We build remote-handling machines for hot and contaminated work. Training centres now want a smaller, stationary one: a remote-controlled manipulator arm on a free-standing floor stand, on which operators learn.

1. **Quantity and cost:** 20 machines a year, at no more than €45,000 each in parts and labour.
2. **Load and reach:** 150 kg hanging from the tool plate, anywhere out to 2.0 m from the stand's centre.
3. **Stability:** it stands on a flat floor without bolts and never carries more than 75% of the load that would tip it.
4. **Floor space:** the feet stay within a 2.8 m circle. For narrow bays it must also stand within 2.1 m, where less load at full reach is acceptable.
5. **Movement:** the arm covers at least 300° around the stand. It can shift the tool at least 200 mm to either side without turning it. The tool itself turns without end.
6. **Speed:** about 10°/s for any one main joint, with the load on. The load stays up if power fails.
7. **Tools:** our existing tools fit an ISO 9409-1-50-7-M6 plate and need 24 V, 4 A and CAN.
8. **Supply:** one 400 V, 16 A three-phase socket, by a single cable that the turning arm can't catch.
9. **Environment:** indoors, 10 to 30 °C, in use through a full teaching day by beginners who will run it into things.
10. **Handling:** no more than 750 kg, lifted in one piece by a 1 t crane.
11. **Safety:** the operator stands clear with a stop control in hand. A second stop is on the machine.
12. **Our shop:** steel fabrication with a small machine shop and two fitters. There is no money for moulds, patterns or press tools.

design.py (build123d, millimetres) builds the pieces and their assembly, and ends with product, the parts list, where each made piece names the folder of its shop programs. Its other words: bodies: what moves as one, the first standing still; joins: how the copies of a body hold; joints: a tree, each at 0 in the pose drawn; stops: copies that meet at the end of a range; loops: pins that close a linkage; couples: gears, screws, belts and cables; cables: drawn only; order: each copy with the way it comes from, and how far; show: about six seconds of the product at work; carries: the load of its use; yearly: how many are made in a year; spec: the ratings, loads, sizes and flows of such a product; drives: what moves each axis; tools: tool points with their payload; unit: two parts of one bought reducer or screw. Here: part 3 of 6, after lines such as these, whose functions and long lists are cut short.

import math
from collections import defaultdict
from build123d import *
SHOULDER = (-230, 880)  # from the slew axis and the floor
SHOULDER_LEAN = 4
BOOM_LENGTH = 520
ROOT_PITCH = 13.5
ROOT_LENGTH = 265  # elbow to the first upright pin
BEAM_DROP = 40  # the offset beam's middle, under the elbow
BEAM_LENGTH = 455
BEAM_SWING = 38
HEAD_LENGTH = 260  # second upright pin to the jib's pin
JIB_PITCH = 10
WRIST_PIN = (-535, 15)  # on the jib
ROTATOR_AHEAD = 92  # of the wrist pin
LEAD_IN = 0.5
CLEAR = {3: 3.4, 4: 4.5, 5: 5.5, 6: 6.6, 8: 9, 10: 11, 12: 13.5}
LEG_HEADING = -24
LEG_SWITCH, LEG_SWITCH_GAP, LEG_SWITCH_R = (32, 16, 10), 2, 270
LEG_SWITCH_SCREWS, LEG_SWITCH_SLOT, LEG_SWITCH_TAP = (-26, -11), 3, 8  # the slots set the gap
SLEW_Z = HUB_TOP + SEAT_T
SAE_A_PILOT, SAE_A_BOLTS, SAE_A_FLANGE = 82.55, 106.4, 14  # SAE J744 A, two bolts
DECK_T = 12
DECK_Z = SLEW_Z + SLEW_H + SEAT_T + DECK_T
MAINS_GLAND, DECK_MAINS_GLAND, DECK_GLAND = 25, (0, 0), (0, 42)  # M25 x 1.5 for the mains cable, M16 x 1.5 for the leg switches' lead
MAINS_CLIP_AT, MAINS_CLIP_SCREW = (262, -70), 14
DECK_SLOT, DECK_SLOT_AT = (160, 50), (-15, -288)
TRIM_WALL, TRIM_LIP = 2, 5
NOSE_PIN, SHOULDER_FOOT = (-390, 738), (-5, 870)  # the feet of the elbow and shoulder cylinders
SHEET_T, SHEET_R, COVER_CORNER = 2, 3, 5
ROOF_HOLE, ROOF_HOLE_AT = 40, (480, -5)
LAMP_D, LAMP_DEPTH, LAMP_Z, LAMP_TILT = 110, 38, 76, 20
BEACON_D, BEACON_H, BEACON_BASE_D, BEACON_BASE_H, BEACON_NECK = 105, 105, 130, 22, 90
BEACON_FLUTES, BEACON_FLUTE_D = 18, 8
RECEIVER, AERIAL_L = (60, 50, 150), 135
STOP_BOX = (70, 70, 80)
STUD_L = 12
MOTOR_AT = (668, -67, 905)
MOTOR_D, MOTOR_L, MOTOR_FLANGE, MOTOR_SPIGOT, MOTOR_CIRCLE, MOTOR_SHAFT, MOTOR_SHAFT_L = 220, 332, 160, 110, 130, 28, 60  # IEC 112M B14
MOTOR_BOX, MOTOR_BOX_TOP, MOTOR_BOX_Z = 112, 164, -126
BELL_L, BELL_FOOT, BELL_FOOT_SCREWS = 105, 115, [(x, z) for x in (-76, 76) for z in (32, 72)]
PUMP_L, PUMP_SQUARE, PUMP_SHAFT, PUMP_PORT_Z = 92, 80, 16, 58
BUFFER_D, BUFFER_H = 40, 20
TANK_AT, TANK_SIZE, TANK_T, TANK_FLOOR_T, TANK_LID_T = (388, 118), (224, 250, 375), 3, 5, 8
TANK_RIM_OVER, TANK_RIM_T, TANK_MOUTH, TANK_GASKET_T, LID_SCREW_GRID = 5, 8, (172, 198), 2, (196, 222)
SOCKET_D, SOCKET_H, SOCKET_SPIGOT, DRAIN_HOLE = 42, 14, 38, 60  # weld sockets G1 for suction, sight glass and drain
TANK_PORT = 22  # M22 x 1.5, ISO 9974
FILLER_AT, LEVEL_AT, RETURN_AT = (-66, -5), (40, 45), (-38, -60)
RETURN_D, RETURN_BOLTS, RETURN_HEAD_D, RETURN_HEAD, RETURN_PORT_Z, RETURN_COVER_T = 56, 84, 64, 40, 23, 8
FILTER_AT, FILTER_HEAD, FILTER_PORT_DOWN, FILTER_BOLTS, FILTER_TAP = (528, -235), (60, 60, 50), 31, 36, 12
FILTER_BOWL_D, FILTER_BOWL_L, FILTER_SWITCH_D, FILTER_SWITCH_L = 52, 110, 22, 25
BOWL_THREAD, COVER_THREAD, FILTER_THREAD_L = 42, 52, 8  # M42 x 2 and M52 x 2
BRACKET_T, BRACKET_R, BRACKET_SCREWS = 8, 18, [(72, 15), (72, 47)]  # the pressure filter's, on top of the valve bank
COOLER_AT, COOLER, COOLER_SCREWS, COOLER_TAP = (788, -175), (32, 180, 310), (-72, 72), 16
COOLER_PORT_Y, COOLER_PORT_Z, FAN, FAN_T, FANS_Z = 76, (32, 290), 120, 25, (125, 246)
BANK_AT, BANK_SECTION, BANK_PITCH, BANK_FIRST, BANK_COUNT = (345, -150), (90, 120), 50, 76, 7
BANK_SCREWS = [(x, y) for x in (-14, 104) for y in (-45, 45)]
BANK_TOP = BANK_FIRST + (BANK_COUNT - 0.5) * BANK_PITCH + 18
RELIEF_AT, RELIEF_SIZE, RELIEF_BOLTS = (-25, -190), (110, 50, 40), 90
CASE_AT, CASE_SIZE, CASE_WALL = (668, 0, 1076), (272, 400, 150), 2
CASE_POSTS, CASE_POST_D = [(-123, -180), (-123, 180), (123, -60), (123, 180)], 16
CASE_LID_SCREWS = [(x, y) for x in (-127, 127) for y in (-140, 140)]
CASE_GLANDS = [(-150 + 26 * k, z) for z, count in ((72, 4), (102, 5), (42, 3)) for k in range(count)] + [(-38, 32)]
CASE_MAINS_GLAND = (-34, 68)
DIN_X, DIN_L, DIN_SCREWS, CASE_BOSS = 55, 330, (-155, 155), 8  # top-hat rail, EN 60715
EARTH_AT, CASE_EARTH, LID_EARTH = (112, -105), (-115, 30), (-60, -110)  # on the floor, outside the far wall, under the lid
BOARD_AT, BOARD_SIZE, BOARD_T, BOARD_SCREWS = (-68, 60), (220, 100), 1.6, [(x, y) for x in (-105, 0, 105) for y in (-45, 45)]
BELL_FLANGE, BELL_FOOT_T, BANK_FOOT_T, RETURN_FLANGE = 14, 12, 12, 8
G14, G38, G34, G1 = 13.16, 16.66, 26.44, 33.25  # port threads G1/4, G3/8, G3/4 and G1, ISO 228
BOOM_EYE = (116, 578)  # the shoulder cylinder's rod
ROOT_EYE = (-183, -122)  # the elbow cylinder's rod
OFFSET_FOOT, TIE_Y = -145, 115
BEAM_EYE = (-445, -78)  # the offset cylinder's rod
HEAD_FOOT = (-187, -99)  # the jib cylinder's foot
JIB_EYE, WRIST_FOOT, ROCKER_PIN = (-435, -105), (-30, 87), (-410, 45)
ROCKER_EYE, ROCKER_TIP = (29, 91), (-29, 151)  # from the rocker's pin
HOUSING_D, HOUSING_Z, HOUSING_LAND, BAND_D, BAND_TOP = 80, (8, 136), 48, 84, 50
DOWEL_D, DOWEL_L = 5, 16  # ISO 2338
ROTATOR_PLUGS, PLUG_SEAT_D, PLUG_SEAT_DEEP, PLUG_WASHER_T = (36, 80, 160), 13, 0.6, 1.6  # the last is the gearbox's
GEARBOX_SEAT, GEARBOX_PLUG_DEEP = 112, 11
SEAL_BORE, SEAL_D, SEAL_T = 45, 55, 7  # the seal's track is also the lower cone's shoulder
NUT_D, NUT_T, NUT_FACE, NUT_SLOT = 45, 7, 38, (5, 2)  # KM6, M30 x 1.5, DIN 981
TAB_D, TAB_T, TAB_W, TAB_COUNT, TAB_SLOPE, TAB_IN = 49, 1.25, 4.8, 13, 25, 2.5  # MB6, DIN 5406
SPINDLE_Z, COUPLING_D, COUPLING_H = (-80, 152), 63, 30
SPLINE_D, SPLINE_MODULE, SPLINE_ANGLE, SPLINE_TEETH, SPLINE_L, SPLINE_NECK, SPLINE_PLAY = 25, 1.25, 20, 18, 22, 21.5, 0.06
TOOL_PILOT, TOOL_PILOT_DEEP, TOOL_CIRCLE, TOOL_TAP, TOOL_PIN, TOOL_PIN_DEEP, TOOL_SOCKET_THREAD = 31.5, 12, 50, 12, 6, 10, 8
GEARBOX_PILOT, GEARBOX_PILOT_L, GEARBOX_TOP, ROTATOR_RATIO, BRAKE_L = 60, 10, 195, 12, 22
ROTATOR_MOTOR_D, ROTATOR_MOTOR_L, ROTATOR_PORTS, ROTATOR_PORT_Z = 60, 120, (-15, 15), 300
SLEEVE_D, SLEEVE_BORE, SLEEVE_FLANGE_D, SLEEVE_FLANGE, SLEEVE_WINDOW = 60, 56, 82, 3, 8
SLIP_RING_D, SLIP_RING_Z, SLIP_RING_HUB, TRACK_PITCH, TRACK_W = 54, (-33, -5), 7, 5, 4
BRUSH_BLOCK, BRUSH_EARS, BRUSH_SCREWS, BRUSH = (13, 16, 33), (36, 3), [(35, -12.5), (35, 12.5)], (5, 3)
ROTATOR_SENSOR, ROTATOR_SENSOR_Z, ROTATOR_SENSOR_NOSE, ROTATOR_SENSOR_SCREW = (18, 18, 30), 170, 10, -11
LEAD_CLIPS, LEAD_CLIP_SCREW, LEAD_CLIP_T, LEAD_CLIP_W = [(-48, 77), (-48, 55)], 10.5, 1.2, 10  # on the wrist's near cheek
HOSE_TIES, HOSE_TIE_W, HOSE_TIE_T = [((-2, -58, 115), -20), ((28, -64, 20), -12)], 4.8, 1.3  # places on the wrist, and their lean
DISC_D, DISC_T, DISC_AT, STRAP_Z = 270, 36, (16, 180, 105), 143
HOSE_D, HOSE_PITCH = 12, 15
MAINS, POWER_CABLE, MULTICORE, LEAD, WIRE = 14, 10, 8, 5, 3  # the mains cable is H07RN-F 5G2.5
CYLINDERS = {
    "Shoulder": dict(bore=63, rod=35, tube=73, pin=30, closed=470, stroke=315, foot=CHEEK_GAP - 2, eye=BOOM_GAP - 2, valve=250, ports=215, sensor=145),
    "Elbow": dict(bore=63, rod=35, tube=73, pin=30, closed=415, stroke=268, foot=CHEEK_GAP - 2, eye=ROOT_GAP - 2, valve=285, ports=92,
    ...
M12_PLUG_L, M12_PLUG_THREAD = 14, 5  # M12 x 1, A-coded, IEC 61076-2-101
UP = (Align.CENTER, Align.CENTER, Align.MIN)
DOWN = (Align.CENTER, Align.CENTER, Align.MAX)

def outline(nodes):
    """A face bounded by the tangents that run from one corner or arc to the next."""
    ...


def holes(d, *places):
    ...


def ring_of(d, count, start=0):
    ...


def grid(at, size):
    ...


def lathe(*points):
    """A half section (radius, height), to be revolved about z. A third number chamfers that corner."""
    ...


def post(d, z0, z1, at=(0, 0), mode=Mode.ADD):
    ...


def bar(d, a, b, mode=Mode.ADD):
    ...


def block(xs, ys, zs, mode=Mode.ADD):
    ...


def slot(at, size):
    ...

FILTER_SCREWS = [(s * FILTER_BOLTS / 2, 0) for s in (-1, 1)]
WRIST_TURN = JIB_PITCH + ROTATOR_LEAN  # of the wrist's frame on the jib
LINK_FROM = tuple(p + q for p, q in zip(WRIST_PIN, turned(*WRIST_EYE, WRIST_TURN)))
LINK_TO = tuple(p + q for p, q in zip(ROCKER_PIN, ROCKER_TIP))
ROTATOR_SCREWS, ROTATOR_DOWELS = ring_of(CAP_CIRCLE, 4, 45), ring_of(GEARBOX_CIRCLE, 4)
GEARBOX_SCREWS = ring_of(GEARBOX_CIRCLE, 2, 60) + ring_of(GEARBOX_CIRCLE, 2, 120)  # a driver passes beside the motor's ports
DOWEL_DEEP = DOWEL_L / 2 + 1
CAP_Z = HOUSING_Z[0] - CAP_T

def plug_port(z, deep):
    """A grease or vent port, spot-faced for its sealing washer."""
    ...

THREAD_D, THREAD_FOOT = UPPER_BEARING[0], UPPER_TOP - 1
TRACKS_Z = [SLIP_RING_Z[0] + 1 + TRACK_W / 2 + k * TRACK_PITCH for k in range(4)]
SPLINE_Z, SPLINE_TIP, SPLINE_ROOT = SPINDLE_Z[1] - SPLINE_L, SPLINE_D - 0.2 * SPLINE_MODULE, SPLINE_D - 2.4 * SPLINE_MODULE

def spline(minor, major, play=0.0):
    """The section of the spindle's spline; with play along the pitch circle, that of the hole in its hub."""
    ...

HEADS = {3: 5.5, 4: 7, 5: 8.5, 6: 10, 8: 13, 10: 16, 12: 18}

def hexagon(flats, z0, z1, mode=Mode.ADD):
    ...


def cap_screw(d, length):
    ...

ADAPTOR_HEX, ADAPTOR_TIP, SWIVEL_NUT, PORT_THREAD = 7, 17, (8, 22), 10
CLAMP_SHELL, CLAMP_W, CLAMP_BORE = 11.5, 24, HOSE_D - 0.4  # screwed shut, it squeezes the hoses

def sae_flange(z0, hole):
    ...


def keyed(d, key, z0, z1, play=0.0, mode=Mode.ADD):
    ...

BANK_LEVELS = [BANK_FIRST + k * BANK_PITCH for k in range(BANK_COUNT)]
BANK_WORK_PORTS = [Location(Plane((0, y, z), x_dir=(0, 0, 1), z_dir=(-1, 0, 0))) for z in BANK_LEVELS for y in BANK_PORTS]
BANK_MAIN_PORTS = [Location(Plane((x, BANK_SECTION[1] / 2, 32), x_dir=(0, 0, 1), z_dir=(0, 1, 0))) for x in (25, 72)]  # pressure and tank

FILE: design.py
def make_valve_bank():
    deep, wide = BANK_SECTION
    with BuildPart() as bank:
        block((-26, deep + 26), (-wide / 2, wide / 2), (0, BANK_FOOT_T))
        block((4, deep - 4), (4 - wide / 2, wide / 2 - 4), (BANK_FOOT_T, BANK_TOP - 4))
        block((0, deep), (-wide / 2, wide / 2), (BANK_FOOT_T, BANK_FIRST - BANK_PITCH / 2 - 1))  # inlet section with the relief and unloading valve
        block((0, deep), (-wide / 2, wide / 2), (BANK_TOP - 17, BANK_TOP))
        for z in BANK_LEVELS:
            block((0, deep), (-wide / 2, wide / 2), (z + 1 - BANK_PITCH / 2, z - 1 + BANK_PITCH / 2))
            bar(18, (deep, 0, z), (deep + 8, 0, z))  # shock valve
        block((4, 44), (-wide / 2, 4 - wide / 2), (BANK_TOP, BANK_TOP + 30))  # lifting bracket
        block((10, 38), (-wide / 2, 4 - wide / 2), (BANK_TOP + 4, BANK_TOP + 24), Mode.SUBTRACT)
        for at in BANK_SCREWS:
            post(CLEAR[10], 0, BANK_FOOT_T, at, Mode.SUBTRACT)
        for at in BRACKET_SCREWS:
            post(8, BANK_TOP - FILTER_TAP - 2, BANK_TOP, at, Mode.SUBTRACT)
        for ports, d in ((BANK_WORK_PORTS, G14), (BANK_MAIN_PORTS, G38)):
            for port in ports:
                bar(d, port.position, (port * Pos(0, 0, -12)).position, Mode.SUBTRACT)
    return bank.part


SPOOL_CAP = (60, 44, 14)
SPOOL_CAP_PLACES = [Pos(BANK_SECTION[0] / 2, -BANK_SECTION[1] / 2, z) * Rot(90, 0, 0) for z in BANK_LEVELS]


def make_spool_cap():
    long, wide, high = SPOOL_CAP
    with BuildPart() as cap:
        Box(*SPOOL_CAP, align=UP)
        chamfer(cap.edges().filter_by(Axis.Z), 4)
        post(30, high, high + 6)  # the spring's housing, with the stroke limiter and its lock nut
        hexagon(13, high + 6, high + 11)
        post(8, high + 11, high + 16)
        for at in grid((0, 0), (long - 14, wide - 14)):
            post(HEADS[5], high, high + 4, at)
    return cap.part


COIL_X, COIL_L, GLAND_THREAD = (30, 70), 58, 8
COIL_GLANDS = [Pos(0, BANK_SECTION[1] / 2 + COIL_L, BANK_LEVELS[-1] + z) * Rot(-90, 0, 0) for z in (10, -20)]


def make_valve_coils():
    y = BANK_SECTION[1] / 2
    with BuildPart() as coils:
        for z in BANK_LEVELS:
            for x in COIL_X:
                bar(36, (x, y, z), (x, y + COIL_L - 10, z))
        block((-14, 82), (y + COIL_L - 10, y + COIL_L), (BANK_LEVELS[0] - 20, BANK_LEVELS[-1] + 24))  # the terminal strip
        for place in COIL_GLANDS:
            bar(16, place.position, (place * Pos(0, 0, -GLAND_THREAD - 0.5)).position, Mode.SUBTRACT)
    return coils.part


def make_pump_motor():
    front, back = -57, 88 - MOTOR_L
    with BuildPart() as motor:
        with BuildSketch(Plane.XY.offset(front)):
            Circle(0.44 * MOTOR_D)
            with PolarLocations(0.45 * MOTOR_D, 24):
                Rectangle(0.1 * MOTOR_D - 1, 4)
        extrude(amount=back - front)
        post(0.96 * MOTOR_D, front - 26, front)
        post(MOTOR_FLANGE, front, 0)
        post(MOTOR_SPIGOT, 0, 3.5)
        block((-MOTOR_BOX / 2, MOTOR_BOX / 2), (0.4 * MOTOR_D, MOTOR_BOX_TOP), (MOTOR_BOX_Z - MOTOR_BOX / 2, MOTOR_BOX_Z + MOTOR_BOX / 2))
        for at in ring_of(MOTOR_CIRCLE, 4, 45):
            post(8, -15, 0, at, Mode.SUBTRACT)
        post(MOTOR_SHAFT + 0.2, -MOTOR_L, 4, mode=Mode.SUBTRACT)
        post(121, -220, -80, mode=Mode.SUBTRACT)
    return motor.part


def make_pump_motor_cowl():
    with BuildPart() as cowl:
        revolve(lathe((0, -MOTOR_L), (MOTOR_D / 2, -MOTOR_L, 9), (MOTOR_D / 2, 88 - MOTOR_L), (MOTOR_D / 2 - 6, 88 - MOTOR_L),
                      (MOTOR_D / 2 - 6, 3 - MOTOR_L, 7), (0, 3 - MOTOR_L)), Axis.Z)
        with BuildSketch(Plane.XY.offset(-MOTOR_L)):
            for k in range(-3, 4):
                add(slot((0, 20 * k), (130, 10)))
        extrude(amount=4, mode=Mode.SUBTRACT)
    return cowl.part


def make_pump_motor_rotor():
    with BuildPart() as rotor:
        post(MOTOR_SHAFT, 22 - MOTOR_L, 20)
        keyed(MOTOR_SHAFT, 8, 20, MOTOR_SHAFT_L)
        post(120, -219.9, -80.1)
        with Locations((0, 0, 44 - MOTOR_L)):
            with PolarLocations(48, 7):
                Box(76, 3, 34)  # fan
    return rotor.part


def make_bell_housing():
    with BuildPart() as bell:
        post(MOTOR_FLANGE, 0, BELL_FLANGE)
        post(98, BELL_FLANGE, BELL_L - 18)
        extrude(sae_flange(BELL_L - 18, 10), amount=18)
        block((-90, 90), (-BELL_FOOT, BELL_FOOT_T - BELL_FOOT), (0, 86))
        block((-34, 34), (-BELL_FOOT, -60), (0, BELL_FLANGE))
        block((-6, 6), (-BELL_FOOT, -40), (0, 80))
        post(MOTOR_SPIGOT + 0.04, 0, 4, mode=Mode.SUBTRACT)
        post(SAE_A_PILOT + 0.05, 0, BELL_L, mode=Mode.SUBTRACT)
        for at in ring_of(MOTOR_CIRCLE, 4, 45):
            post(CLEAR[8], 0, BELL_FLANGE, at, Mode.SUBTRACT)
        for x, z in BELL_FOOT_SCREWS:
            bar(CLEAR[8], (x, -BELL_FOOT, z), (x, BELL_FOOT_T - BELL_FOOT, z), Mode.SUBTRACT)
    return bell.part


def make_pump_coupling():
    with BuildPart() as coupling:
        revolve(lathe((0, 22), (32, 22, 1), (32, 56), (30, 56), (30, 66), (32, 66), (32, BELL_L - 9, 1), (0, BELL_L - 9)), Axis.Z)
        keyed(MOTOR_SHAFT, 8, 22, MOTOR_SHAFT_L, 0.02, Mode.SUBTRACT)
        keyed(PUMP_SHAFT, 4, 68, BELL_L, 0.02, Mode.SUBTRACT)
    return coupling.part


PUMP_PORTS = {G34: Location(Plane((-PUMP_SQUARE / 2, 0, PUMP_PORT_Z), x_dir=(0, 0, -1), z_dir=(-1, 0, 0))),  # inlet and outlet
              G38: Location(Plane((PUMP_SQUARE / 2, 0, PUMP_PORT_Z), x_dir=(0, 1, 0), z_dir=(1, 0, 0)))}


def make_gear_pump():
    with BuildPart() as pump:
        extrude(sae_flange(0, CLEAR[10]), amount=SAE_A_FLANGE)
        post(SAE_A_PILOT, -6, 0)
        with BuildSketch(Plane.XY.offset(SAE_A_FLANGE)):
            RectangleRounded(PUMP_SQUARE, PUMP_SQUARE, 14)
        extrude(amount=PUMP_L - SAE_A_FLANGE)
        post(PUMP_SHAFT + 0.1, -6, 70, mode=Mode.SUBTRACT)
        post(38, 40, 70, mode=Mode.SUBTRACT)
        for size, port in PUMP_PORTS.items():
            bar(size, port.position, (port * Pos(0, 0, -12)).position, Mode.SUBTRACT)
    return pump.part


def make_pump_shaft():
    with BuildPart() as shaft:
        keyed(PUMP_SHAFT, 4, 68 - BELL_L, -10)
        post(PUMP_SHAFT, -10, 41)
        post(37.8, 40.1, 69.9)
    return shaft.part


def make_rubber_mount():
    with BuildPart() as mount:
        post(BUFFER_D, 0, BUFFER_H)
        post(8, -11, BUFFER_H + 20)
    return mount.part


FILTER_PORTS = [Location(Plane((s * FILTER_HEAD[0] / 2, 0, -FILTER_PORT_DOWN), x_dir=(0, 0, -1), z_dir=(s, 0, 0))) for s in (1, -1)]  # in and out
FILTER_SWITCH = Pos(-16, FILTER_HEAD[1] / 2, -20) * Rot(-90, 0, 0)


def make_pressure_filter():
    """The head, which hangs from z = 0, with the bypass valve inside and the clogging switch on its side."""
    with BuildPart() as unit:
        Box(*FILTER_HEAD, align=DOWN)
        chamfer(unit.edges().filter_by(Axis.Z), 3)
        bar(FILTER_SWITCH_D, FILTER_SWITCH.position, (FILTER_SWITCH * Pos(0, 0, FILTER_SWITCH_L)).position)
        for at in FILTER_SCREWS:
            post(8, -FILTER_TAP - 2, 0, at, Mode.SUBTRACT)
        post(BOWL_THREAD, -FILTER_HEAD[2], FILTER_THREAD_L - FILTER_HEAD[2], mode=Mode.SUBTRACT)
        for port in FILTER_PORTS:
            bar(G38, port.position, (port * Pos(0, 0, -12)).position, Mode.SUBTRACT)
    return unit.part


def make_pressure_filter_bowl():  # it unscrews downward, with the element
    top = -FILTER_HEAD[2]
    with BuildPart() as bowl:
        revolve(lathe((0, top), (0, top - FILTER_BOWL_L), (FILTER_BOWL_D / 2, top - FILTER_BOWL_L, 8), (FILTER_BOWL_D / 2, top)), Axis.Z)
        post(BOWL_THREAD, top, top + FILTER_THREAD_L)
        hexagon(24, top - FILTER_BOWL_L - 12, top - FILTER_BOWL_L)
    return bowl.part


LID_FITTING_HEAD, STRAINER_D, STRAINER_L = 20, 30, 150
RETURN_PORT = Location(Plane((0, -RETURN_HEAD_D / 2 - 3, RETURN_PORT_Z), x_dir=(1, 0, 0), z_dir=(0, -1, 0)))


def make_return_filter():
    with BuildPart() as unit:
        with BuildSketch():
            add(outline([(-RETURN_BOLTS / 2, 0, 9), (0, 0, 35), (RETURN_BOLTS / 2, 0, 9), (0, 0, 35)]))
            holes(CLEAR[6], (-RETURN_BOLTS / 2, 0), (RETURN_BOLTS / 2, 0))
        extrude(amount=RETURN_FLANGE)
        post(RETURN_HEAD_D, RETURN_FLANGE, RETURN_HEAD)
        post(RETURN_D, -150, 0)
        post(20, -300, -150)
        bar(28, (0, 0, RETURN_PORT_Z), RETURN_PORT.position)
        post(COVER_THREAD, RETURN_HEAD - FILTER_THREAD_L, RETURN_HEAD, mode=Mode.SUBTRACT)
        bar(G38, RETURN_PORT.position, (RETURN_PORT * Pos(0, 0, -12)).position, Mode.SUBTRACT)
    return unit.part


def make_return_filter_cover():  # it unscrews, and the element lifts out through the roof's hatch
    top = RETURN_HEAD + RETURN_COVER_T
    with BuildPart() as cover:
        revolve(lathe((0, RETURN_HEAD), (RETURN_HEAD_D / 2, RETURN_HEAD), (RETURN_HEAD_D / 2, top, 2), (0, top)), Axis.Z)
        post(COVER_THREAD, RETURN_HEAD - FILTER_THREAD_L, RETURN_HEAD)
        hexagon(24, top, top + 10)
    return cover.part


def lid_fitting(head, stem, deep):
    hexagon(head, 0, LID_FITTING_HEAD)
    post(TANK_PORT, -TANK_LID_T - 4, 0)
    post(stem, -deep, 0)


def make_tank_socket():
    """Its outer face is z = 0."""
    with BuildPart() as part:
        revolve(lathe((G1 / 2, 0), (G1 / 2, -SOCKET_H - TANK_T), (SOCKET_SPIGOT / 2, -SOCKET_H - TANK_T), (SOCKET_SPIGOT / 2, -SOCKET_H),
                      (SOCKET_D / 2, -SOCKET_H), (SOCKET_D / 2, 0, LEAD_IN)), Axis.Z)
    return part.part


def socket_plug():
    post(G1, -SOCKET_H, 0)
    hexagon(41, 0, ADAPTOR_HEX)

def make_suction_pipe():
    with BuildPart() as pipe:
        socket_plug()
        post(STRAINER_D, -STRAINER_L, 0)
        post(G34, 0, ADAPTOR_TIP)
        post(19, 2 - STRAINER_L, ADAPTOR_TIP, mode=Mode.SUBTRACT)
    return pipe.part


def make_drain_plug():
    with BuildPart() as part:
        socket_plug()
    return part.part


def make_sight_glass():
    with BuildPart() as glass:
        socket_plug()
        post(26, ADAPTOR_HEX - 2, ADAPTOR_HEX, mode=Mode.SUBTRACT)
    return glass.part


COOLER_PORTS = [Location(Plane((-COOLER[0] / 2, s * COOLER_PORT_Y, z), x_dir=(0, 0, 1), z_dir=(-1, 0, 0))) for s, z in zip((-1, 1), COOLER_PORT_Z)]
FAN_PLACES = [Location(Plane((-COOLER[0] / 2, 0, z), x_dir=(0, 0, 1), z_dir=(-1, 0, 0))) for z in FANS_Z]


def make_oil_cooler():
    with BuildPart() as cooler:
        Box(*COOLER, align=UP)
        with BuildSketch(Plane.YZ):
            with Locations(*[(0, z) for z in FANS_Z]), GridLocations(0, 14, 1, 8):
                Rectangle(FAN - 8, 10)  # the fins between the tubes aren't drawn
        extrude(amount=COOLER[0], both=True, mode=Mode.SUBTRACT)
        for y in COOLER_SCREWS:
            post(8, 0, COOLER_TAP, (0, y), Mode.SUBTRACT)
        for port in COOLER_PORTS:
            bar(G38, port.position, (port * Pos(0, 0, -12)).position, Mode.SUBTRACT)
    return cooler.part


def make_cooler_fan():  # frame, hub and finger guard; its blades aren't drawn
    with BuildPart() as fan:
        Box(FAN, FAN, FAN_T, align=UP)
        post(FAN - 4, 0, FAN_T, mode=Mode.SUBTRACT)
        post(44, 2, FAN_T)
        with Locations((0, 0, FAN_T)), GridLocations(10, 0, 11, 1):
            Box(1.6, FAN, 1.6, align=DOWN)
    return fan.part


def make_filler_cap():
    with BuildPart() as cap:
        lid_fitting(27, 18, 20)
        post(46, LID_FITTING_HEAD, 45)
    return cap.part


def make_level_switch():
    with BuildPart() as switch:
        lid_fitting(27, 16, 180)
        post(22, LID_FITTING_HEAD, 34)
    return switch.part


# ---- Electrics

CASE_FLOOR = CASE_WALL + CASE_BOSS
BOARD_HOLES = [(BOARD_AT[0] - y, BOARD_AT[1] + x) for x, y in BOARD_SCREWS]
DIN_HOLES = [(DIN_X, y) for y in DIN_SCREWS]
CASE_BOSSES = ((BOARD_HOLES, 3), (DIN_HOLES + [EARTH_AT], 5))
*GLAND_PLACES, MAINS_GLAND_PLACE = [Location(Plane((-CASE_SIZE[0] / 2, y, z), x_dir=(0, 0, 1), z_dir=(-1, 0, 0))) for y, z in (*CASE_GLANDS, CASE_MAINS_GLAND)]
GLAND_PLATE = 6
CASE_EARTH_BOSS = Location(Plane((CASE_EARTH[0], CASE_SIZE[1] / 2 + CASE_BOSS, CASE_EARTH[1]), x_dir=(0, 0, -1), z_dir=(0, 1, 0)))
LID_EARTH_BOSS = Pos(*LID_EARTH, -CASE_BOSS) * Rot(180, 0, 0)


def earth_boss(place):
    floor = (place * Pos(0, 0, -CASE_BOSS - 1)).position
    bar(11, place.position, floor)
    bar(5, place.position, floor, Mode.SUBTRACT)


def make_enclosure():
    long, wide, high = CASE_SIZE
    with BuildPart() as case:
        Box(long, wide, high, align=UP)
        block((CASE_WALL - long / 2, long / 2 - CASE_WALL), (CASE_WALL - wide / 2, wide / 2 - CASE_WALL), (CASE_WALL, high), Mode.SUBTRACT)
        block((-long / 2, GLAND_PLATE - long / 2), *[(min(row) - 20, max(row) + 20) for row in zip(*CASE_GLANDS, CASE_MAINS_GLAND)])
        for x, y in CASE_LID_SCREWS:
            block((x - 8, x + 8), (y - 8, y + 8), (high - 16, high))
            post(5, high - 13, high, (x, y), Mode.SUBTRACT)
        for places, d in CASE_BOSSES:
            for at in places:
                post(2 * d + 1, 1, CASE_FLOOR, at)
                post(d, 1, CASE_FLOOR, at, Mode.SUBTRACT)
        earth_boss(CASE_EARTH_BOSS)
        for at in CASE_POSTS:
            post(CLEAR[8], 0, CASE_WALL, at, Mode.SUBTRACT)
        for d, places in ((16, GLAND_PLACES), (MAINS_GLAND, [MAINS_GLAND_PLACE])):
            for place in places:
                bar(d, place.position, (place * Pos(0, 0, -GLAND_PLATE)).position, Mode.SUBTRACT)
    return case.part


def make_enclosure_lid():
    with BuildPart() as lid:
        with BuildSketch():
            Rectangle(*CASE_SIZE[:2])
            holes(CLEAR[5], *CASE_LID_SCREWS)
        extrude(amount=CASE_WALL)
        earth_boss(LID_EARTH_BOSS)
    return lid.part


def make_cable_gland():
    with BuildPart() as gland:
        revolve(lathe((0, -GLAND_THREAD), (8, -GLAND_THREAD), (8, 5.5), (10.6, 5.5), (10.6, 25, 3), (0, 25)), Axis.Z)
        hexagon(19, 0, 3.5)
        post(12, -GLAND_THREAD, 25, mode=Mode.SUBTRACT)
    return gland.part


def make_mains_gland():
    with BuildPart() as gland:
        revolve(lathe((0, -GLAND_THREAD), (MAINS_GLAND / 2, -GLAND_THREAD, 0.7), (MAINS_GLAND / 2, 7.5), (14, 7.5), (14, 27, 4), (0, 27)), Axis.Z)
        hexagon(29, 0, 6.5)
        hexagon(29, 7.5, 17)
        post(17, -GLAND_THREAD, 27, mode=Mode.SUBTRACT)
    return gland.part


LUG_SHEET, LUG_BARREL, LUG_L, LOCK_WASHER_T = 0.8, 4, 12, 0.6


def make_earth_lug():
    with BuildPart() as lug:
        with BuildSketch():
            Circle(4.75)
            Rectangle(7.5, 3.4, align=(Align.MIN, Align.CENTER))
            holes(CLEAR[5], (0, 0))
        extrude(amount=LUG_SHEET)
        bar(LUG_BARREL, (7, 0, LUG_BARREL / 2), (LUG_L, 0, LUG_BARREL / 2))
    return lug.part


def make_earth_lock_washer():
    with BuildPart() as washer:
        with BuildSketch():
            Circle(5)
            holes(CLEAR[5], (0, 0))
            holes(1, *ring_of(10, 12))
        extrude(amount=LOCK_WASHER_T)
    return washer.part


def make_earth_screw():
    return cap_screw(5, 8)


DIN_W, DIN_H = 35, 7.5


def make_din_rail():
    with BuildPart() as rail:
        block((-13.5, 13.5), (-DIN_L / 2, DIN_L / 2), (0, DIN_H))
        block((-DIN_W / 2, DIN_W / 2), (-DIN_L / 2, DIN_L / 2), (DIN_H - 1, DIN_H))
        block((-12.5, 12.5), (-DIN_L / 2, DIN_L / 2), (1, DIN_H), Mode.SUBTRACT)
        for y in DIN_SCREWS:
            post(CLEAR[5], 0, 1, (0, y), Mode.SUBTRACT)
    return rail.part


# name: (place along the rail, width, length, height)
DIN_UNITS = {"Mains terminals": (-154, 21, 60, 55), "Motor breaker": (-120, 45, 90, 85), "Contactor": (-72, 45, 78, 95), "Phase monitor": (-35, 22.5, 90, 90),
             "Safety relay": (-9, 22.5, 99, 121), "Power supply": (85, 70, 130, 125)}


def din_unit(name):
    _, wide, long, high = DIN_UNITS[name]
    ys = (-wide / 2, wide / 2)
    with BuildPart() as unit:
        block((-long / 2, long / 2), ys, (DIN_H - 3, DIN_H + high - 25))
        block((20 - long / 2, long / 2 - 20), ys, (DIN_H, DIN_H + high))
        block((-DIN_W / 2, DIN_W / 2), ys, (DIN_H - 1, DIN_H), Mode.SUBTRACT)
        block((0.6 - DIN_W / 2, DIN_W / 2 - 0.6), ys, (0, DIN_H), Mode.SUBTRACT)  # its catches reach under the rail's lips
    return unit.part


P_CLIP_D, P_CLIP_W, P_CLIP_T, P_CLIP_LINER, P_CLIP_END = MAINS, 12, 0.8, 1.5, 20
P_CLIP_WIDE, P_CLIP_RUN, P_CLIP_ARC = 14.4, 6.48, 292
P_CLIP_AXIS, P_CLIP_LEGS = P_CLIP_D / 2 + P_CLIP_LINER + P_CLIP_T, 2 * P_CLIP_T + 0.2


def clip_band(axis, t, wide, bend, screw, hole, end):
    """A loop about a line along y at the height `axis`, with two legs that one screw draws together."""
    r, bend, upper = axis - t / 2, bend + t / 2, 1.5 * t + 0.2
    fall = math.degrees(math.asin((axis - upper - bend) / (r + bend)))
    x = (r + bend) * math.cos(math.radians(fall))
    with BuildPart() as band:
        with BuildLine(Plane.XZ) as path:
            Line((end, t / 2), (0, t / 2))
            CenterArc((0, axis), r, -90, -270 - fall)
            CenterArc((x, upper + bend), bend, 180 - fall, 90 + fall)
            Line((x, upper), (end, upper))
        with BuildSketch(Plane((end, 0, t / 2), x_dir=(0, 1, 0), z_dir=(-1, 0, 0))):
            Rectangle(wide, t)
        sweep(path=path.line)
        post(hole, -1, 5, (screw, 0), Mode.SUBTRACT)
        fillet(band.edges().filter_by(Axis.Z).group_by(Axis.X)[-1], 0.4 * wide)
    return band.part


def make_p_clip_band():
    return clip_band(P_CLIP_AXIS, P_CLIP_T, P_CLIP_W, 1.5, MAINS_CLIP_SCREW, 5.3, P_CLIP_END)


LEAD_CLIP_AXIS = LEAD / 2 + LEAD_CLIP_T


def make_lead_clip():
    return clip_band(LEAD_CLIP_AXIS, LEAD_CLIP_T, LEAD_CLIP_W, 1, LEAD_CLIP_SCREW, 4.4, LEAD_CLIP_SCREW + LEAD_CLIP_W / 2)


def make_hose_tie():
    """Round two hoses that lie side by side along y."""
    r = CLAMP_BORE / 2 + HOSE_TIE_T
    with BuildPart() as band:
        with BuildSketch():
            SlotCenterToCenter(HOSE_PITCH, 2 * r, rotation=90)
            with Locations((r, 0)):
                Rectangle(5.6, 8, align=(Align.MIN, Align.CENTER))  # its head
            SlotCenterToCenter(HOSE_PITCH, CLAMP_BORE, rotation=90, mode=Mode.SUBTRACT)
        extrude(amount=HOSE_TIE_W / 2, both=True)
    return band.part


def make_p_clip_liner():
    with BuildPart() as liner:
        with BuildSketch(Plane.YZ) as channel:  # it grips the band's edges
            with Locations((0, (P_CLIP_T + P_CLIP_LINER - 0.8) / 2)):
                Rectangle(P_CLIP_WIDE, P_CLIP_T + P_CLIP_LINER + 0.8)
            with Locations((0, P_CLIP_T / 2)):
                Rectangle(P_CLIP_W + 0.1, P_CLIP_T + 0.1, mode=Mode.SUBTRACT)
            with Locations((0, -0.5)):
                Rectangle(P_CLIP_W - 4, 1.2, mode=Mode.SUBTRACT)
        extrude(amount=P_CLIP_RUN)
        revolve(channel.sketch, Axis((0, 0, P_CLIP_AXIS), (0, 1, 0)), P_CLIP_ARC)
        split(bisect_by=Plane.XY)
    return liner.part


def make_leg_switch():
    """Its sensing face is x = 0."""
    long, wide, high = LEG_SWITCH
    with BuildPart() as switch:
        block((-long, 0), (-wide / 2, wide / 2), (0, high))
        with BuildSketch():
            with Locations(*[(x, 0) for x in LEG_SWITCH_SCREWS]):
                SlotCenterToCenter(LEG_SWITCH_SLOT, CLEAR[4])
        extrude(amount=high, mode=Mode.SUBTRACT)
    return switch.part


def make_edge_trim():
    def band(inside, outside, z0, z1):
        with BuildSketch(Plane.XY.offset(z0)) as strip_of:
            add(slot((0, 0), [size + 2 * outside for size in DECK_SLOT]))
            add(slot((0, 0), [size - 2 * inside for size in DECK_SLOT]), mode=Mode.SUBTRACT)
        return Solid.extrude(strip_of.sketch.face(), (0, 0, z1 - z0))

    with BuildPart() as trim:
        add([band(TRIM_WALL, 0, -DECK_T, 0), band(TRIM_WALL, TRIM_LIP, 0, TRIM_WALL), band(TRIM_WALL, TRIM_LIP, -DECK_T - TRIM_WALL, -DECK_T)])
    return trim.part


def make_roof_grommet():
    r = ROOF_HOLE / 2
    with BuildPart() as grommet:
        revolve(lathe((r - 4, -SHEET_T - 3), (r + 2.5, -SHEET_T - 3, 2), (r + 2.5, -SHEET_T), (r, -SHEET_T), (r, 0), (r + 4, 0), (r + 4, 3, 1),
                      (r - 4, 3)), Axis.Z)
    return grommet.part


LAMP_FRAME = Pos(-18, 0, LAMP_Z) * Rot(0, LAMP_TILT - 90, 0)  # z is the beam


def make_work_lamp():
    with BuildPart() as shell:
        revolve(lathe((0, -LAMP_DEPTH / 2), (LAMP_D / 2 - 14, -LAMP_DEPTH / 2), (LAMP_D / 2, 0), (LAMP_D / 2, LAMP_DEPTH / 2, 2),
                      (LAMP_D / 2 - 7, LAMP_DEPTH / 2),
                      (LAMP_D / 2 - 7, LAMP_DEPTH / 2 - 5), (0, LAMP_DEPTH / 2 - 5)), Axis.Z)
    with BuildPart() as lamp:
        add(LAMP_FRAME * shell.part)
        block((-16, 16), (-18, 18), (0, 4))
        block((-18, 2), (-10, 10), (4, 40))
        bar(22, (-8, -18, 18), (-8, 18, 18))
        post(8, -STUD_L, 0)
    return lamp.part


def make_work_lamp_lens():
    with BuildPart() as lens:
        post(LAMP_D - 14, LAMP_DEPTH / 2 - 5, LAMP_DEPTH / 2 - 2)
        for at in [(0, 0), *ring_of(62, 8)]:
            post(20, LAMP_DEPTH / 2 - 2, LAMP_DEPTH / 2 - 1, at)
    return lens.part


def make_beacon_base():
    with BuildPart() as base:
        revolve(lathe((0, -STUD_L), (4, -STUD_L), (4, 0), (BEACON_BASE_D / 2, 0), (BEACON_BASE_D / 2, 10), (BEACON_D / 2 + 2, BEACON_BASE_H),
                      (BEACON_NECK / 2, BEACON_BASE_H),
                      (BEACON_NECK / 2, BEACON_BASE_H + 8), (0, BEACON_BASE_H + 8)), Axis.Z)
    return base.part


def make_beacon_lens():
    with BuildPart() as lens:
        revolve(lathe((0, BEACON_BASE_H), (BEACON_D / 2, BEACON_BASE_H), (BEACON_D / 2 - 4, BEACON_H), (0, BEACON_H)), Axis.Z)
        fillet(lens.edges().sort_by(Axis.Z)[-1], 10)
        for foot, top in zip(*[ring_of(d + BEACON_FLUTE_D - 3, BEACON_FLUTES) for d in (BEACON_D, BEACON_D - 8)]):
            bar(BEACON_FLUTE_D, (*foot, BEACON_BASE_H + 6), (*top, BEACON_H), Mode.SUBTRACT)
        post(BEACON_NECK, BEACON_BASE_H, BEACON_H - 8, mode=Mode.SUBTRACT)
    return lens.part


def make_radio_receiver():
    long, wide, high = RECEIVER
    with BuildPart() as receiver:
        with BuildSketch(Plane.XZ):
            Polygon((-long / 2, 0), (long / 2 + 22, 0), (long / 2, 0.6 * high), (long / 2, high), (-long / 2, high), align=None)
        extrude(amount=wide / 2, both=True)
        fillet(receiver.edges().filter_by(Axis.Y).group_by(Axis.Z)[-1], 6)
        post(8, -STUD_L, 0)
    return receiver.part


def make_aerial():
    with BuildPart() as aerial:
        revolve(lathe((0, 0), (6, 0), (6, 14), (4, 18), (3.5, AERIAL_L, 1), (0, AERIAL_L)), Axis.Z)
    return aerial.part


def make_stop_station():
    with BuildPart() as box:
        Box(*STOP_BOX, align=UP)
        fillet(box.edges().filter_by(Axis.Z), 7)
        post(8, -STUD_L, 0)
    return box.part


def make_stop_button():
    with BuildPart() as button:
        revolve(lathe((0, 0), (13, 0), (13, 20), (20, 22), (20, 36, 4), (0, 36)), Axis.Z)
    return button.part


DISC_FRAME = Pos(*DISC_AT) * Rot(0, -90, 0)  # z is the beam


def make_disc_lamp():
    with BuildPart() as lamp:
        revolve(lathe((0, 0), (DISC_D / 2, 0, 4), (DISC_D / 2, DISC_T - 4), (0, DISC_T - 4)), Axis.Z)
    return lamp.part


def make_disc_diffuser():
    with BuildPart() as diffuser:
        post(DISC_D - 4, DISC_T - 4, DISC_T)
        fillet(diffuser.edges().sort_by(Axis.Z)[-1], 3)
    return diffuser.part


def make_disc_strap():
    with BuildPart() as strap:
        post(BAND_D + 4, STRAP_Z - 5, STRAP_Z + 5)
        block((DISC_AT[0], DISC_AT[0] + 6), (20, DISC_AT[1]), (STRAP_Z - 70, STRAP_Z + 5))  # the lamp's arm
        post(BAND_D, STRAP_Z - 70, STRAP_Z + 5, mode=Mode.SUBTRACT)
    return strap.part


PLUG_D, PLUG_L = 62, 130


def make_mains_plug():
    with BuildPart() as plug:
        revolve(lathe((0, 0), (13, 0), (13, 18), (PLUG_D / 2, 50), (PLUG_D / 2, PLUG_L - 37), (28, PLUG_L - 37), (28, PLUG_L), (25, PLUG_L), (25, PLUG_L - 36),
                      (0, PLUG_L - 36)), Axis.Z)
        for at in ring_of(26.5, 5):
            post(5, PLUG_L - 36, PLUG_L - 2, at)
    return plug.part


# ---- Rotator


def race(bearing, z):
    """The radius over the rollers."""
    return bearing[1] / 2 - 1.15 - z / 4


def bearing_cone(bearing):
    """The cone's wide end is z = 0."""
    bore, top = bearing[0] / 2, bearing[2] - 2
    with BuildPart() as cone:
        revolve(lathe((bore, 0, 0.8), (bore + 5, 0), (bore + 5, 2), (race(bearing, 3), 3), (race(bearing, top), top), (bore, top)), Axis.Z)
    return cone.part


def bearing_cup(bearing):
    _, d, top, wide = bearing
    with BuildPart() as cup:
        revolve(lathe((race(bearing, top - wide) + 0.05, top - wide), (d / 2, top - wide, 0.5), (d / 2, top, 1), (race(bearing, top) + 0.05, top)), Axis.Z)
    return cup.part


def make_shaft_seal():
    with BuildPart() as seal:
        revolve(lathe((SEAL_BORE / 2, 0), (SEAL_D / 2, 0), (SEAL_D / 2, SEAL_T), (SEAL_D / 2 - 1.5, SEAL_T), (SEAL_D / 2 - 1.5, 2), (SEAL_BORE / 2 + 2, 2),
                      (SEAL_BORE / 2 + 2, 5), (SEAL_BORE / 2, 5)), Axis.Z)
    return seal.part


def make_spindle_nut():
    wide, deep = NUT_SLOT
    with BuildPart() as nut:
        revolve(lathe((THREAD_D / 2, 0), (NUT_FACE / 2, 0), (NUT_D / 2, 2), (NUT_D / 2, NUT_T), (THREAD_D / 2, NUT_T)), Axis.Z)
        with PolarLocations(NUT_D / 2, 4):
            Box(2 * deep, wide, 2 * NUT_T, mode=Mode.SUBTRACT)
    return nut.part


def make_tab_washer():
    """Its inner tab lies in the spindle's keyway. Once the bearings are set, one outer tab is bent up into a slot of the nut."""
    root, floor, bore = NUT_FACE / 2, NUT_D / 2 - NUT_SLOT[1] + 0.1, THREAD_D / 2 + 0.1
    rise = (TAB_D / 2 - root) * math.tan(math.radians(TAB_SLOPE))
    sloping = lathe((root - 1, 0), (root, 0), (TAB_D / 2, rise), (TAB_D / 2, rise + TAB_T), (root, TAB_T), (root - 1, TAB_T))
    bent = lathe((root - 1, 0), (floor + TAB_T, 0, 1), (floor + TAB_T, 5), (floor, 5), (floor, TAB_T), (root - 1, TAB_T))
    with BuildPart() as washer:
        post(NUT_FACE, 0, TAB_T)
        post(2 * bore, 0, TAB_T, mode=Mode.SUBTRACT)
        block((THREAD_D / 2 - TAB_IN, bore + 1), (-TAB_W / 2, TAB_W / 2), (0, TAB_T))
        for k in range(TAB_COUNT):
            add(Rot(0, 0, 360 * k / TAB_COUNT) * Pos(0, -TAB_W / 2, 0) * Solid.extrude(sloping if k else bent, (0, TAB_W, 0)))
    return washer.part


# The gearbox's case is its ring gear. Output stage 4:1, four planets 32 wide on a 19 mm sun: 1150 MPa on the flanks at 270 Nm. Input stage 3:1.
SUN_D, CARRIER_D, CARRIER_HUB, CARRIER_Z = 16, 54, 40, (140, 186)
SENSOR_SEAT = Pos(BAND_D / 2 - 1, 0, ROTATOR_SENSOR_Z) * Rot(0, 90, 0)  # z points out of the gearbox, and x down
SENSOR_SCREW, SENSOR_REACH = SENSOR_SEAT * Pos(-ROTATOR_SENSOR_SCREW, 0, 0), (BAND_D - CARRIER_D) / 2 - 2
ROTATOR_SOCKET = Pos(ROTATOR_SENSOR[0] / 2, 0, ROTATOR_SENSOR[2] / 2) * Pos(SENSOR_SEAT.position)


def make_rotator_gearbox():
    z0, pilot, hub = HOUSING_Z[1], GEARBOX_PILOT / 2 - 0.03, CARRIER_HUB / 2 + 0.1
    with BuildPart() as gearbox:
        revolve(lathe((hub, z0 - GEARBOX_PILOT_L), (pilot, z0 - GEARBOX_PILOT_L, 1), (pilot, z0), (BAND_D / 2, z0, LEAD_IN), (BAND_D / 2, GEARBOX_TOP, 1),
                      (SUN_D / 2 + 0.1, GEARBOX_TOP), (SUN_D / 2 + 0.1, CARRIER_Z[1] + 0.1), (CARRIER_D / 2 + 0.2, CARRIER_Z[1] + 0.1),
                      (CARRIER_D / 2 + 0.2, CARRIER_Z[0] - 0.1), (hub, CARRIER_Z[0] - 0.1)), Axis.Z)
        for at in GEARBOX_SCREWS:
            post(CLEAR[5], z0, GEARBOX_TOP, at, Mode.SUBTRACT)
        for at in ROTATOR_DOWELS:
            post(DOWEL_D + 0.04, z0, z0 + DOWEL_DEEP, at, Mode.SUBTRACT)
        plug_port(ROTATOR_PLUGS[-1], GEARBOX_PLUG_DEEP)
        block((SENSOR_SEAT.position.X, BAND_D), (-BAND_D, BAND_D), [ROTATOR_SENSOR_Z + s * (ROTATOR_SENSOR[2] / 2 + 1) for s in (-1, 1)], Mode.SUBTRACT)
        bar(ROTATOR_SENSOR_NOSE + 0.1, SENSOR_SEAT.position, (CARRIER_D / 2 - 1, 0, ROTATOR_SENSOR_Z), Mode.SUBTRACT)
        bar(4, SENSOR_SCREW.position, (SENSOR_SCREW * Pos(0, 0, -9)).position, Mode.SUBTRACT)
    return gearbox.part


def make_rotator_sensor():
    """Its nose ends 1 mm from the planet carrier."""
    (deep, wide, high), seat, screw = ROTATOR_SENSOR, SENSOR_SEAT.position, SENSOR_SCREW.position
    with BuildPart() as sensor:
        block((seat.X, seat.X + deep), (-wide / 2, wide / 2), (seat.Z - high / 2, seat.Z + high / 2))
        chamfer(sensor.edges().filter_by(Axis.Z).group_by(Axis.X)[-1], 2)
        bar(ROTATOR_SENSOR_NOSE, seat, seat - Vector(SENSOR_REACH, 0, 0))
        bar(CLEAR[4], screw, screw + Vector(deep, 0, 0), Mode.SUBTRACT)
        bar(12, ROTATOR_SOCKET.position, ROTATOR_SOCKET.position - Vector(0, 0, M12_PLUG_THREAD + 1), Mode.SUBTRACT)
    return sensor.part


def make_planet_carrier():
    with BuildPart() as carrier:
        post(CARRIER_HUB, SPLINE_Z, CARRIER_Z[0])
        post(CARRIER_D, *CARRIER_Z)
        with BuildSketch(Plane.XY.offset(SPLINE_Z)):
            add(spline(SPLINE_D - 2 * SPLINE_MODULE, SPLINE_D, SPLINE_PLAY))
        extrude(amount=SPLINE_L + 1, mode=Mode.SUBTRACT)
        post(SUN_D + 0.2, SPINDLE_Z[1] + 4, CARRIER_Z[1], mode=Mode.SUBTRACT)
    return carrier.part


def make_rotator_brake():
    with BuildPart() as brake:
        revolve(lathe((SUN_D / 2 + 0.1, GEARBOX_TOP), (ROTATOR_MOTOR_D / 2 - 1, GEARBOX_TOP), (ROTATOR_MOTOR_D / 2 - 1, GEARBOX_TOP + BRAKE_L, LEAD_IN),
                      (SUN_D / 2 + 0.1, GEARBOX_TOP + BRAKE_L)), Axis.Z)
    return brake.part


ROTATOR_PORT_PLACES = [Location(Plane((ROTATOR_MOTOR_D / 2, y, ROTATOR_PORT_Z), x_dir=(0, 0, -1), z_dir=(1, 0, 0))) for y in ROTATOR_PORTS]


def make_rotator_motor():
    top = GEARBOX_TOP + ROTATOR_MOTOR_L
    with BuildPart() as motor:
        revolve(lathe((0, top), (0, top - 35), (20.1, top - 35), (20.1, top - 65), (SUN_D / 2 + 0.1, top - 65), (SUN_D / 2 + 0.1, GEARBOX_TOP + BRAKE_L),
                      (ROTATOR_MOTOR_D / 2 - 1, GEARBOX_TOP + BRAKE_L),
                      (ROTATOR_MOTOR_D / 2 - 1, top - 28), (ROTATOR_MOTOR_D / 2 + 0.5, top - 26), (ROTATOR_MOTOR_D / 2 + 0.5, top, 3)), Axis.Z)
        block((10, ROTATOR_MOTOR_D / 2), (-25, 25), (ROTATOR_PORT_Z - 11, ROTATOR_PORT_Z + 11))
        block((ROTATOR_MOTOR_D / 2, ROTATOR_MOTOR_D), (-22, 22), (ROTATOR_PORT_Z - 14, top), Mode.SUBTRACT)
        for port in ROTATOR_PORT_PLACES:
            bar(G14, port.position, (port * Pos(0, 0, -12)).position, Mode.SUBTRACT)
    return motor.part


def make_sun_shaft():
    top = GEARBOX_TOP + ROTATOR_MOTOR_L
    with BuildPart() as shaft:
        post(SUN_D, SPINDLE_Z[1] + 5, top - 60)
        post(40, top - 64.9, top - 35.1)
    return shaft.part


SET_SCREW_L, SET_SCREW_Z = 4, SLIP_RING_Z[1] - SLIP_RING_HUB / 2
SET_SCREW = Pos(0, SEAL_BORE / 2 + SET_SCREW_L, SET_SCREW_Z) * Rot(-90, 0, 0)
BRUSH_TOP = CAP_Z - SLEEVE_FLANGE


def make_slip_ring_rotor():  # four tracks, whose leads leave its lower end
    with BuildPart() as rotor:
        post(SLIP_RING_D, *SLIP_RING_Z)
        for z in TRACKS_Z:
            revolve(lathe(*[(SLIP_RING_D / 2 + x, z + s * TRACK_W / 2) for x, s in ((-0.5, -1), (1, -1), (1, 1), (-0.5, 1))]), Axis.Z, mode=Mode.SUBTRACT)
        post(SEAL_BORE + 0.1, *SLIP_RING_Z, mode=Mode.SUBTRACT)
        bar(4, (0, 0, SET_SCREW_Z), (0, SLIP_RING_D, SET_SCREW_Z), Mode.SUBTRACT)
    return rotor.part


def make_brush_block():
    (deep, wide, high), (span, ear), face = BRUSH_BLOCK, BRUSH_EARS, SLEEVE_D / 2 + 0.1
    with BuildPart() as brushes:
        block((face, face + deep), (-wide / 2, wide / 2), (BRUSH_TOP - high, BRUSH_TOP))
        block((face, face + 10), (-span / 2, span / 2), (BRUSH_TOP - ear, BRUSH_TOP))
        for z in TRACKS_Z:  # drawn as their springs press them on the tracks
            block((SLIP_RING_D / 2 - 0.5, face), (-BRUSH[0] / 2, BRUSH[0] / 2), (z - BRUSH[1] / 2, z + BRUSH[1] / 2))
        for at in BRUSH_SCREWS:
            post(CLEAR[3], BRUSH_TOP - ear, BRUSH_TOP, at, Mode.SUBTRACT)
    return brushes.part


def make_tool_socket():  # it stays under the flange's face
    with BuildPart() as part:
        post(16, -TOOL_SOCKET_THREAD, 0)
        hexagon(19, 0, 3)
        post(14, 3, TOOL_PILOT_DEEP - 2)
        post(11, 4, TOOL_PILOT_DEEP, mode=Mode.SUBTRACT)
    return part.part


def make_set_screw():
    with BuildPart() as screw:
        revolve(lathe((0, 0), (0, -SET_SCREW_L), (2, -SET_SCREW_L, 0.6), (2, 0, 0.3)), Axis.Z)
        hexagon(2, -2, 0, Mode.SUBTRACT)
    return screw.part


# ================================================================ Frames of the links


def unit(v):
    return [round(c, 6) + 0.0 for c in Vector(v).normalized()]


def point(frame, x=0, y=0, z=0):
    return (frame * Pos(x, y, z)).position


def along(frame, x=0, y=0, z=0):
    return point(frame, x, y, z) - frame.position


def in_side(frame, at):
    return frame * Pos(at[0], 0, at[1])


def facing(origin, x, z):
    return Location(Plane(origin, x_dir=x, z_dir=z))


def plate(frame, y):
    """For a plate drawn in (x, z): it lies from y toward -y."""
    return frame * Pos(0, y, 0) * Rot(90, 0, 0)


def outside(frame, at, span, side=-1, angle=0):
    """On the near (-1) or far (1) face of a fork, with z pointing out of it."""
    return in_side(frame, at) * Pos(0, side * span / 2, 0) * Rot(-90 * side, 0, 0) * Rot(0, 0, angle)


def above(frame, at, span, side=1, angle=0):
    """The same on the top (1) or bottom (-1) face."""
    return frame * Pos(*at, side * span / 2) * Rot(90 - 90 * side, 0, 0) * Rot(0, 0, angle)


FLOOR = Location()
RADIALS = [Rot(0, 0, LEG_HEADING + 90 * k) for k in range(4)]
SLEW = Pos(0, 0, SLEW_Z)
POWER = Pos(*MOTOR_AT) * Rot(90, 0, 0)
TANK_LID = Pos(*TANK_AT, DECK_Z + TANK_FLOOR_T + TANK_SIZE[2] + TANK_RIM_T + TANK_GASKET_T + TANK_LID_T)
BANK, RELIEF, CASE = Pos(*BANK_AT, DECK_Z) * Rot(0, 0, -90), Pos(*RELIEF_AT, DECK_Z), Pos(*CASE_AT)
FILTER, RETURN = Pos(*FILTER_AT, DECK_Z + BANK_TOP), TANK_LID * Pos(*RETURN_AT, 0)
BOOM = in_side(FLOOR, SHOULDER) * Rot(0, -SHOULDER_LEAN, 0)
ROOT = BOOM * Pos(0, 0, BOOM_LENGTH) * Rot(0, SHOULDER_LEAN + ROOT_PITCH, 0)
CLEVIS = ROOT * Pos(-ROOT_LENGTH, 0, -BEAM_DROP)
BEAM = CLEVIS * Rot(0, 0, -BEAM_SWING)
HEAD = BEAM * Pos(-BEAM_LENGTH, 0, 0) * Rot(0, 0, BEAM_SWING)
TIE = HEAD * Pos(0, TIE_Y, 0) * Rot(0, 0, -BEAM_SWING)
JIB = HEAD * Pos(-HEAD_LENGTH, 0, 0) * Rot(0, JIB_PITCH - ROOT_PITCH, 0)
ROCKER_FRAME = in_side(JIB, ROCKER_PIN)
LINK = in_side(JIB, LINK_FROM) * Rot(0, -math.degrees(math.atan2(LINK_TO[1] - LINK_FROM[1], LINK_TO[0] - LINK_FROM[0])), 0)
WRIST = in_side(JIB, WRIST_PIN) * Rot(0, -WRIST_TURN, 0)
ROTATOR = WRIST * Pos(-ROTATOR_AHEAD, 0, 0)

# name: (the link at its foot, the link at its rod, foot, rod eye, the pins' axis)
ANCHORS = {
    "Shoulder": ("turret", "boom", in_side(FLOOR, SHOULDER_FOOT).position, in_side(BOOM, BOOM_EYE).position, along(BOOM, y=1)),
    "Elbow": ("turret", "root", in_side(FLOOR, NOSE_PIN).position, in_side(ROOT, ROOT_EYE).position, along(ROOT, y=1)),
    "Offset": ("root", "beam", point(CLEVIS, y=OFFSET_FOOT), point(BEAM, *BEAM_EYE), along(ROOT, z=1)),
    "Jib": ("head", "jib", in_side(HEAD, HEAD_FOOT).position, in_side(JIB, JIB_EYE).position, along(JIB, y=1)),
    "Wrist": ("jib", "rocker", in_side(JIB, WRIST_FOOT).position, in_side(ROCKER_FRAME, ROCKER_EYE).position, along(JIB, y=1)),
}
BARRELS = {name: facing(foot, eye - foot, (eye - foot).cross(axis)) for name, (_, _, foot, eye, axis) in ANCHORS.items()}
RUN_OUT = {name: (eye - foot).length - CYLINDERS[name]["closed"] for name, (_, _, foot, eye, _) in ANCHORS.items()}


# ================================================================ Putting it together

PLACES, BODIES, JOINS, ORDER, EARTHS, HOSE_ENDS = defaultdict(list), defaultdict(list), [], [], {}, {}
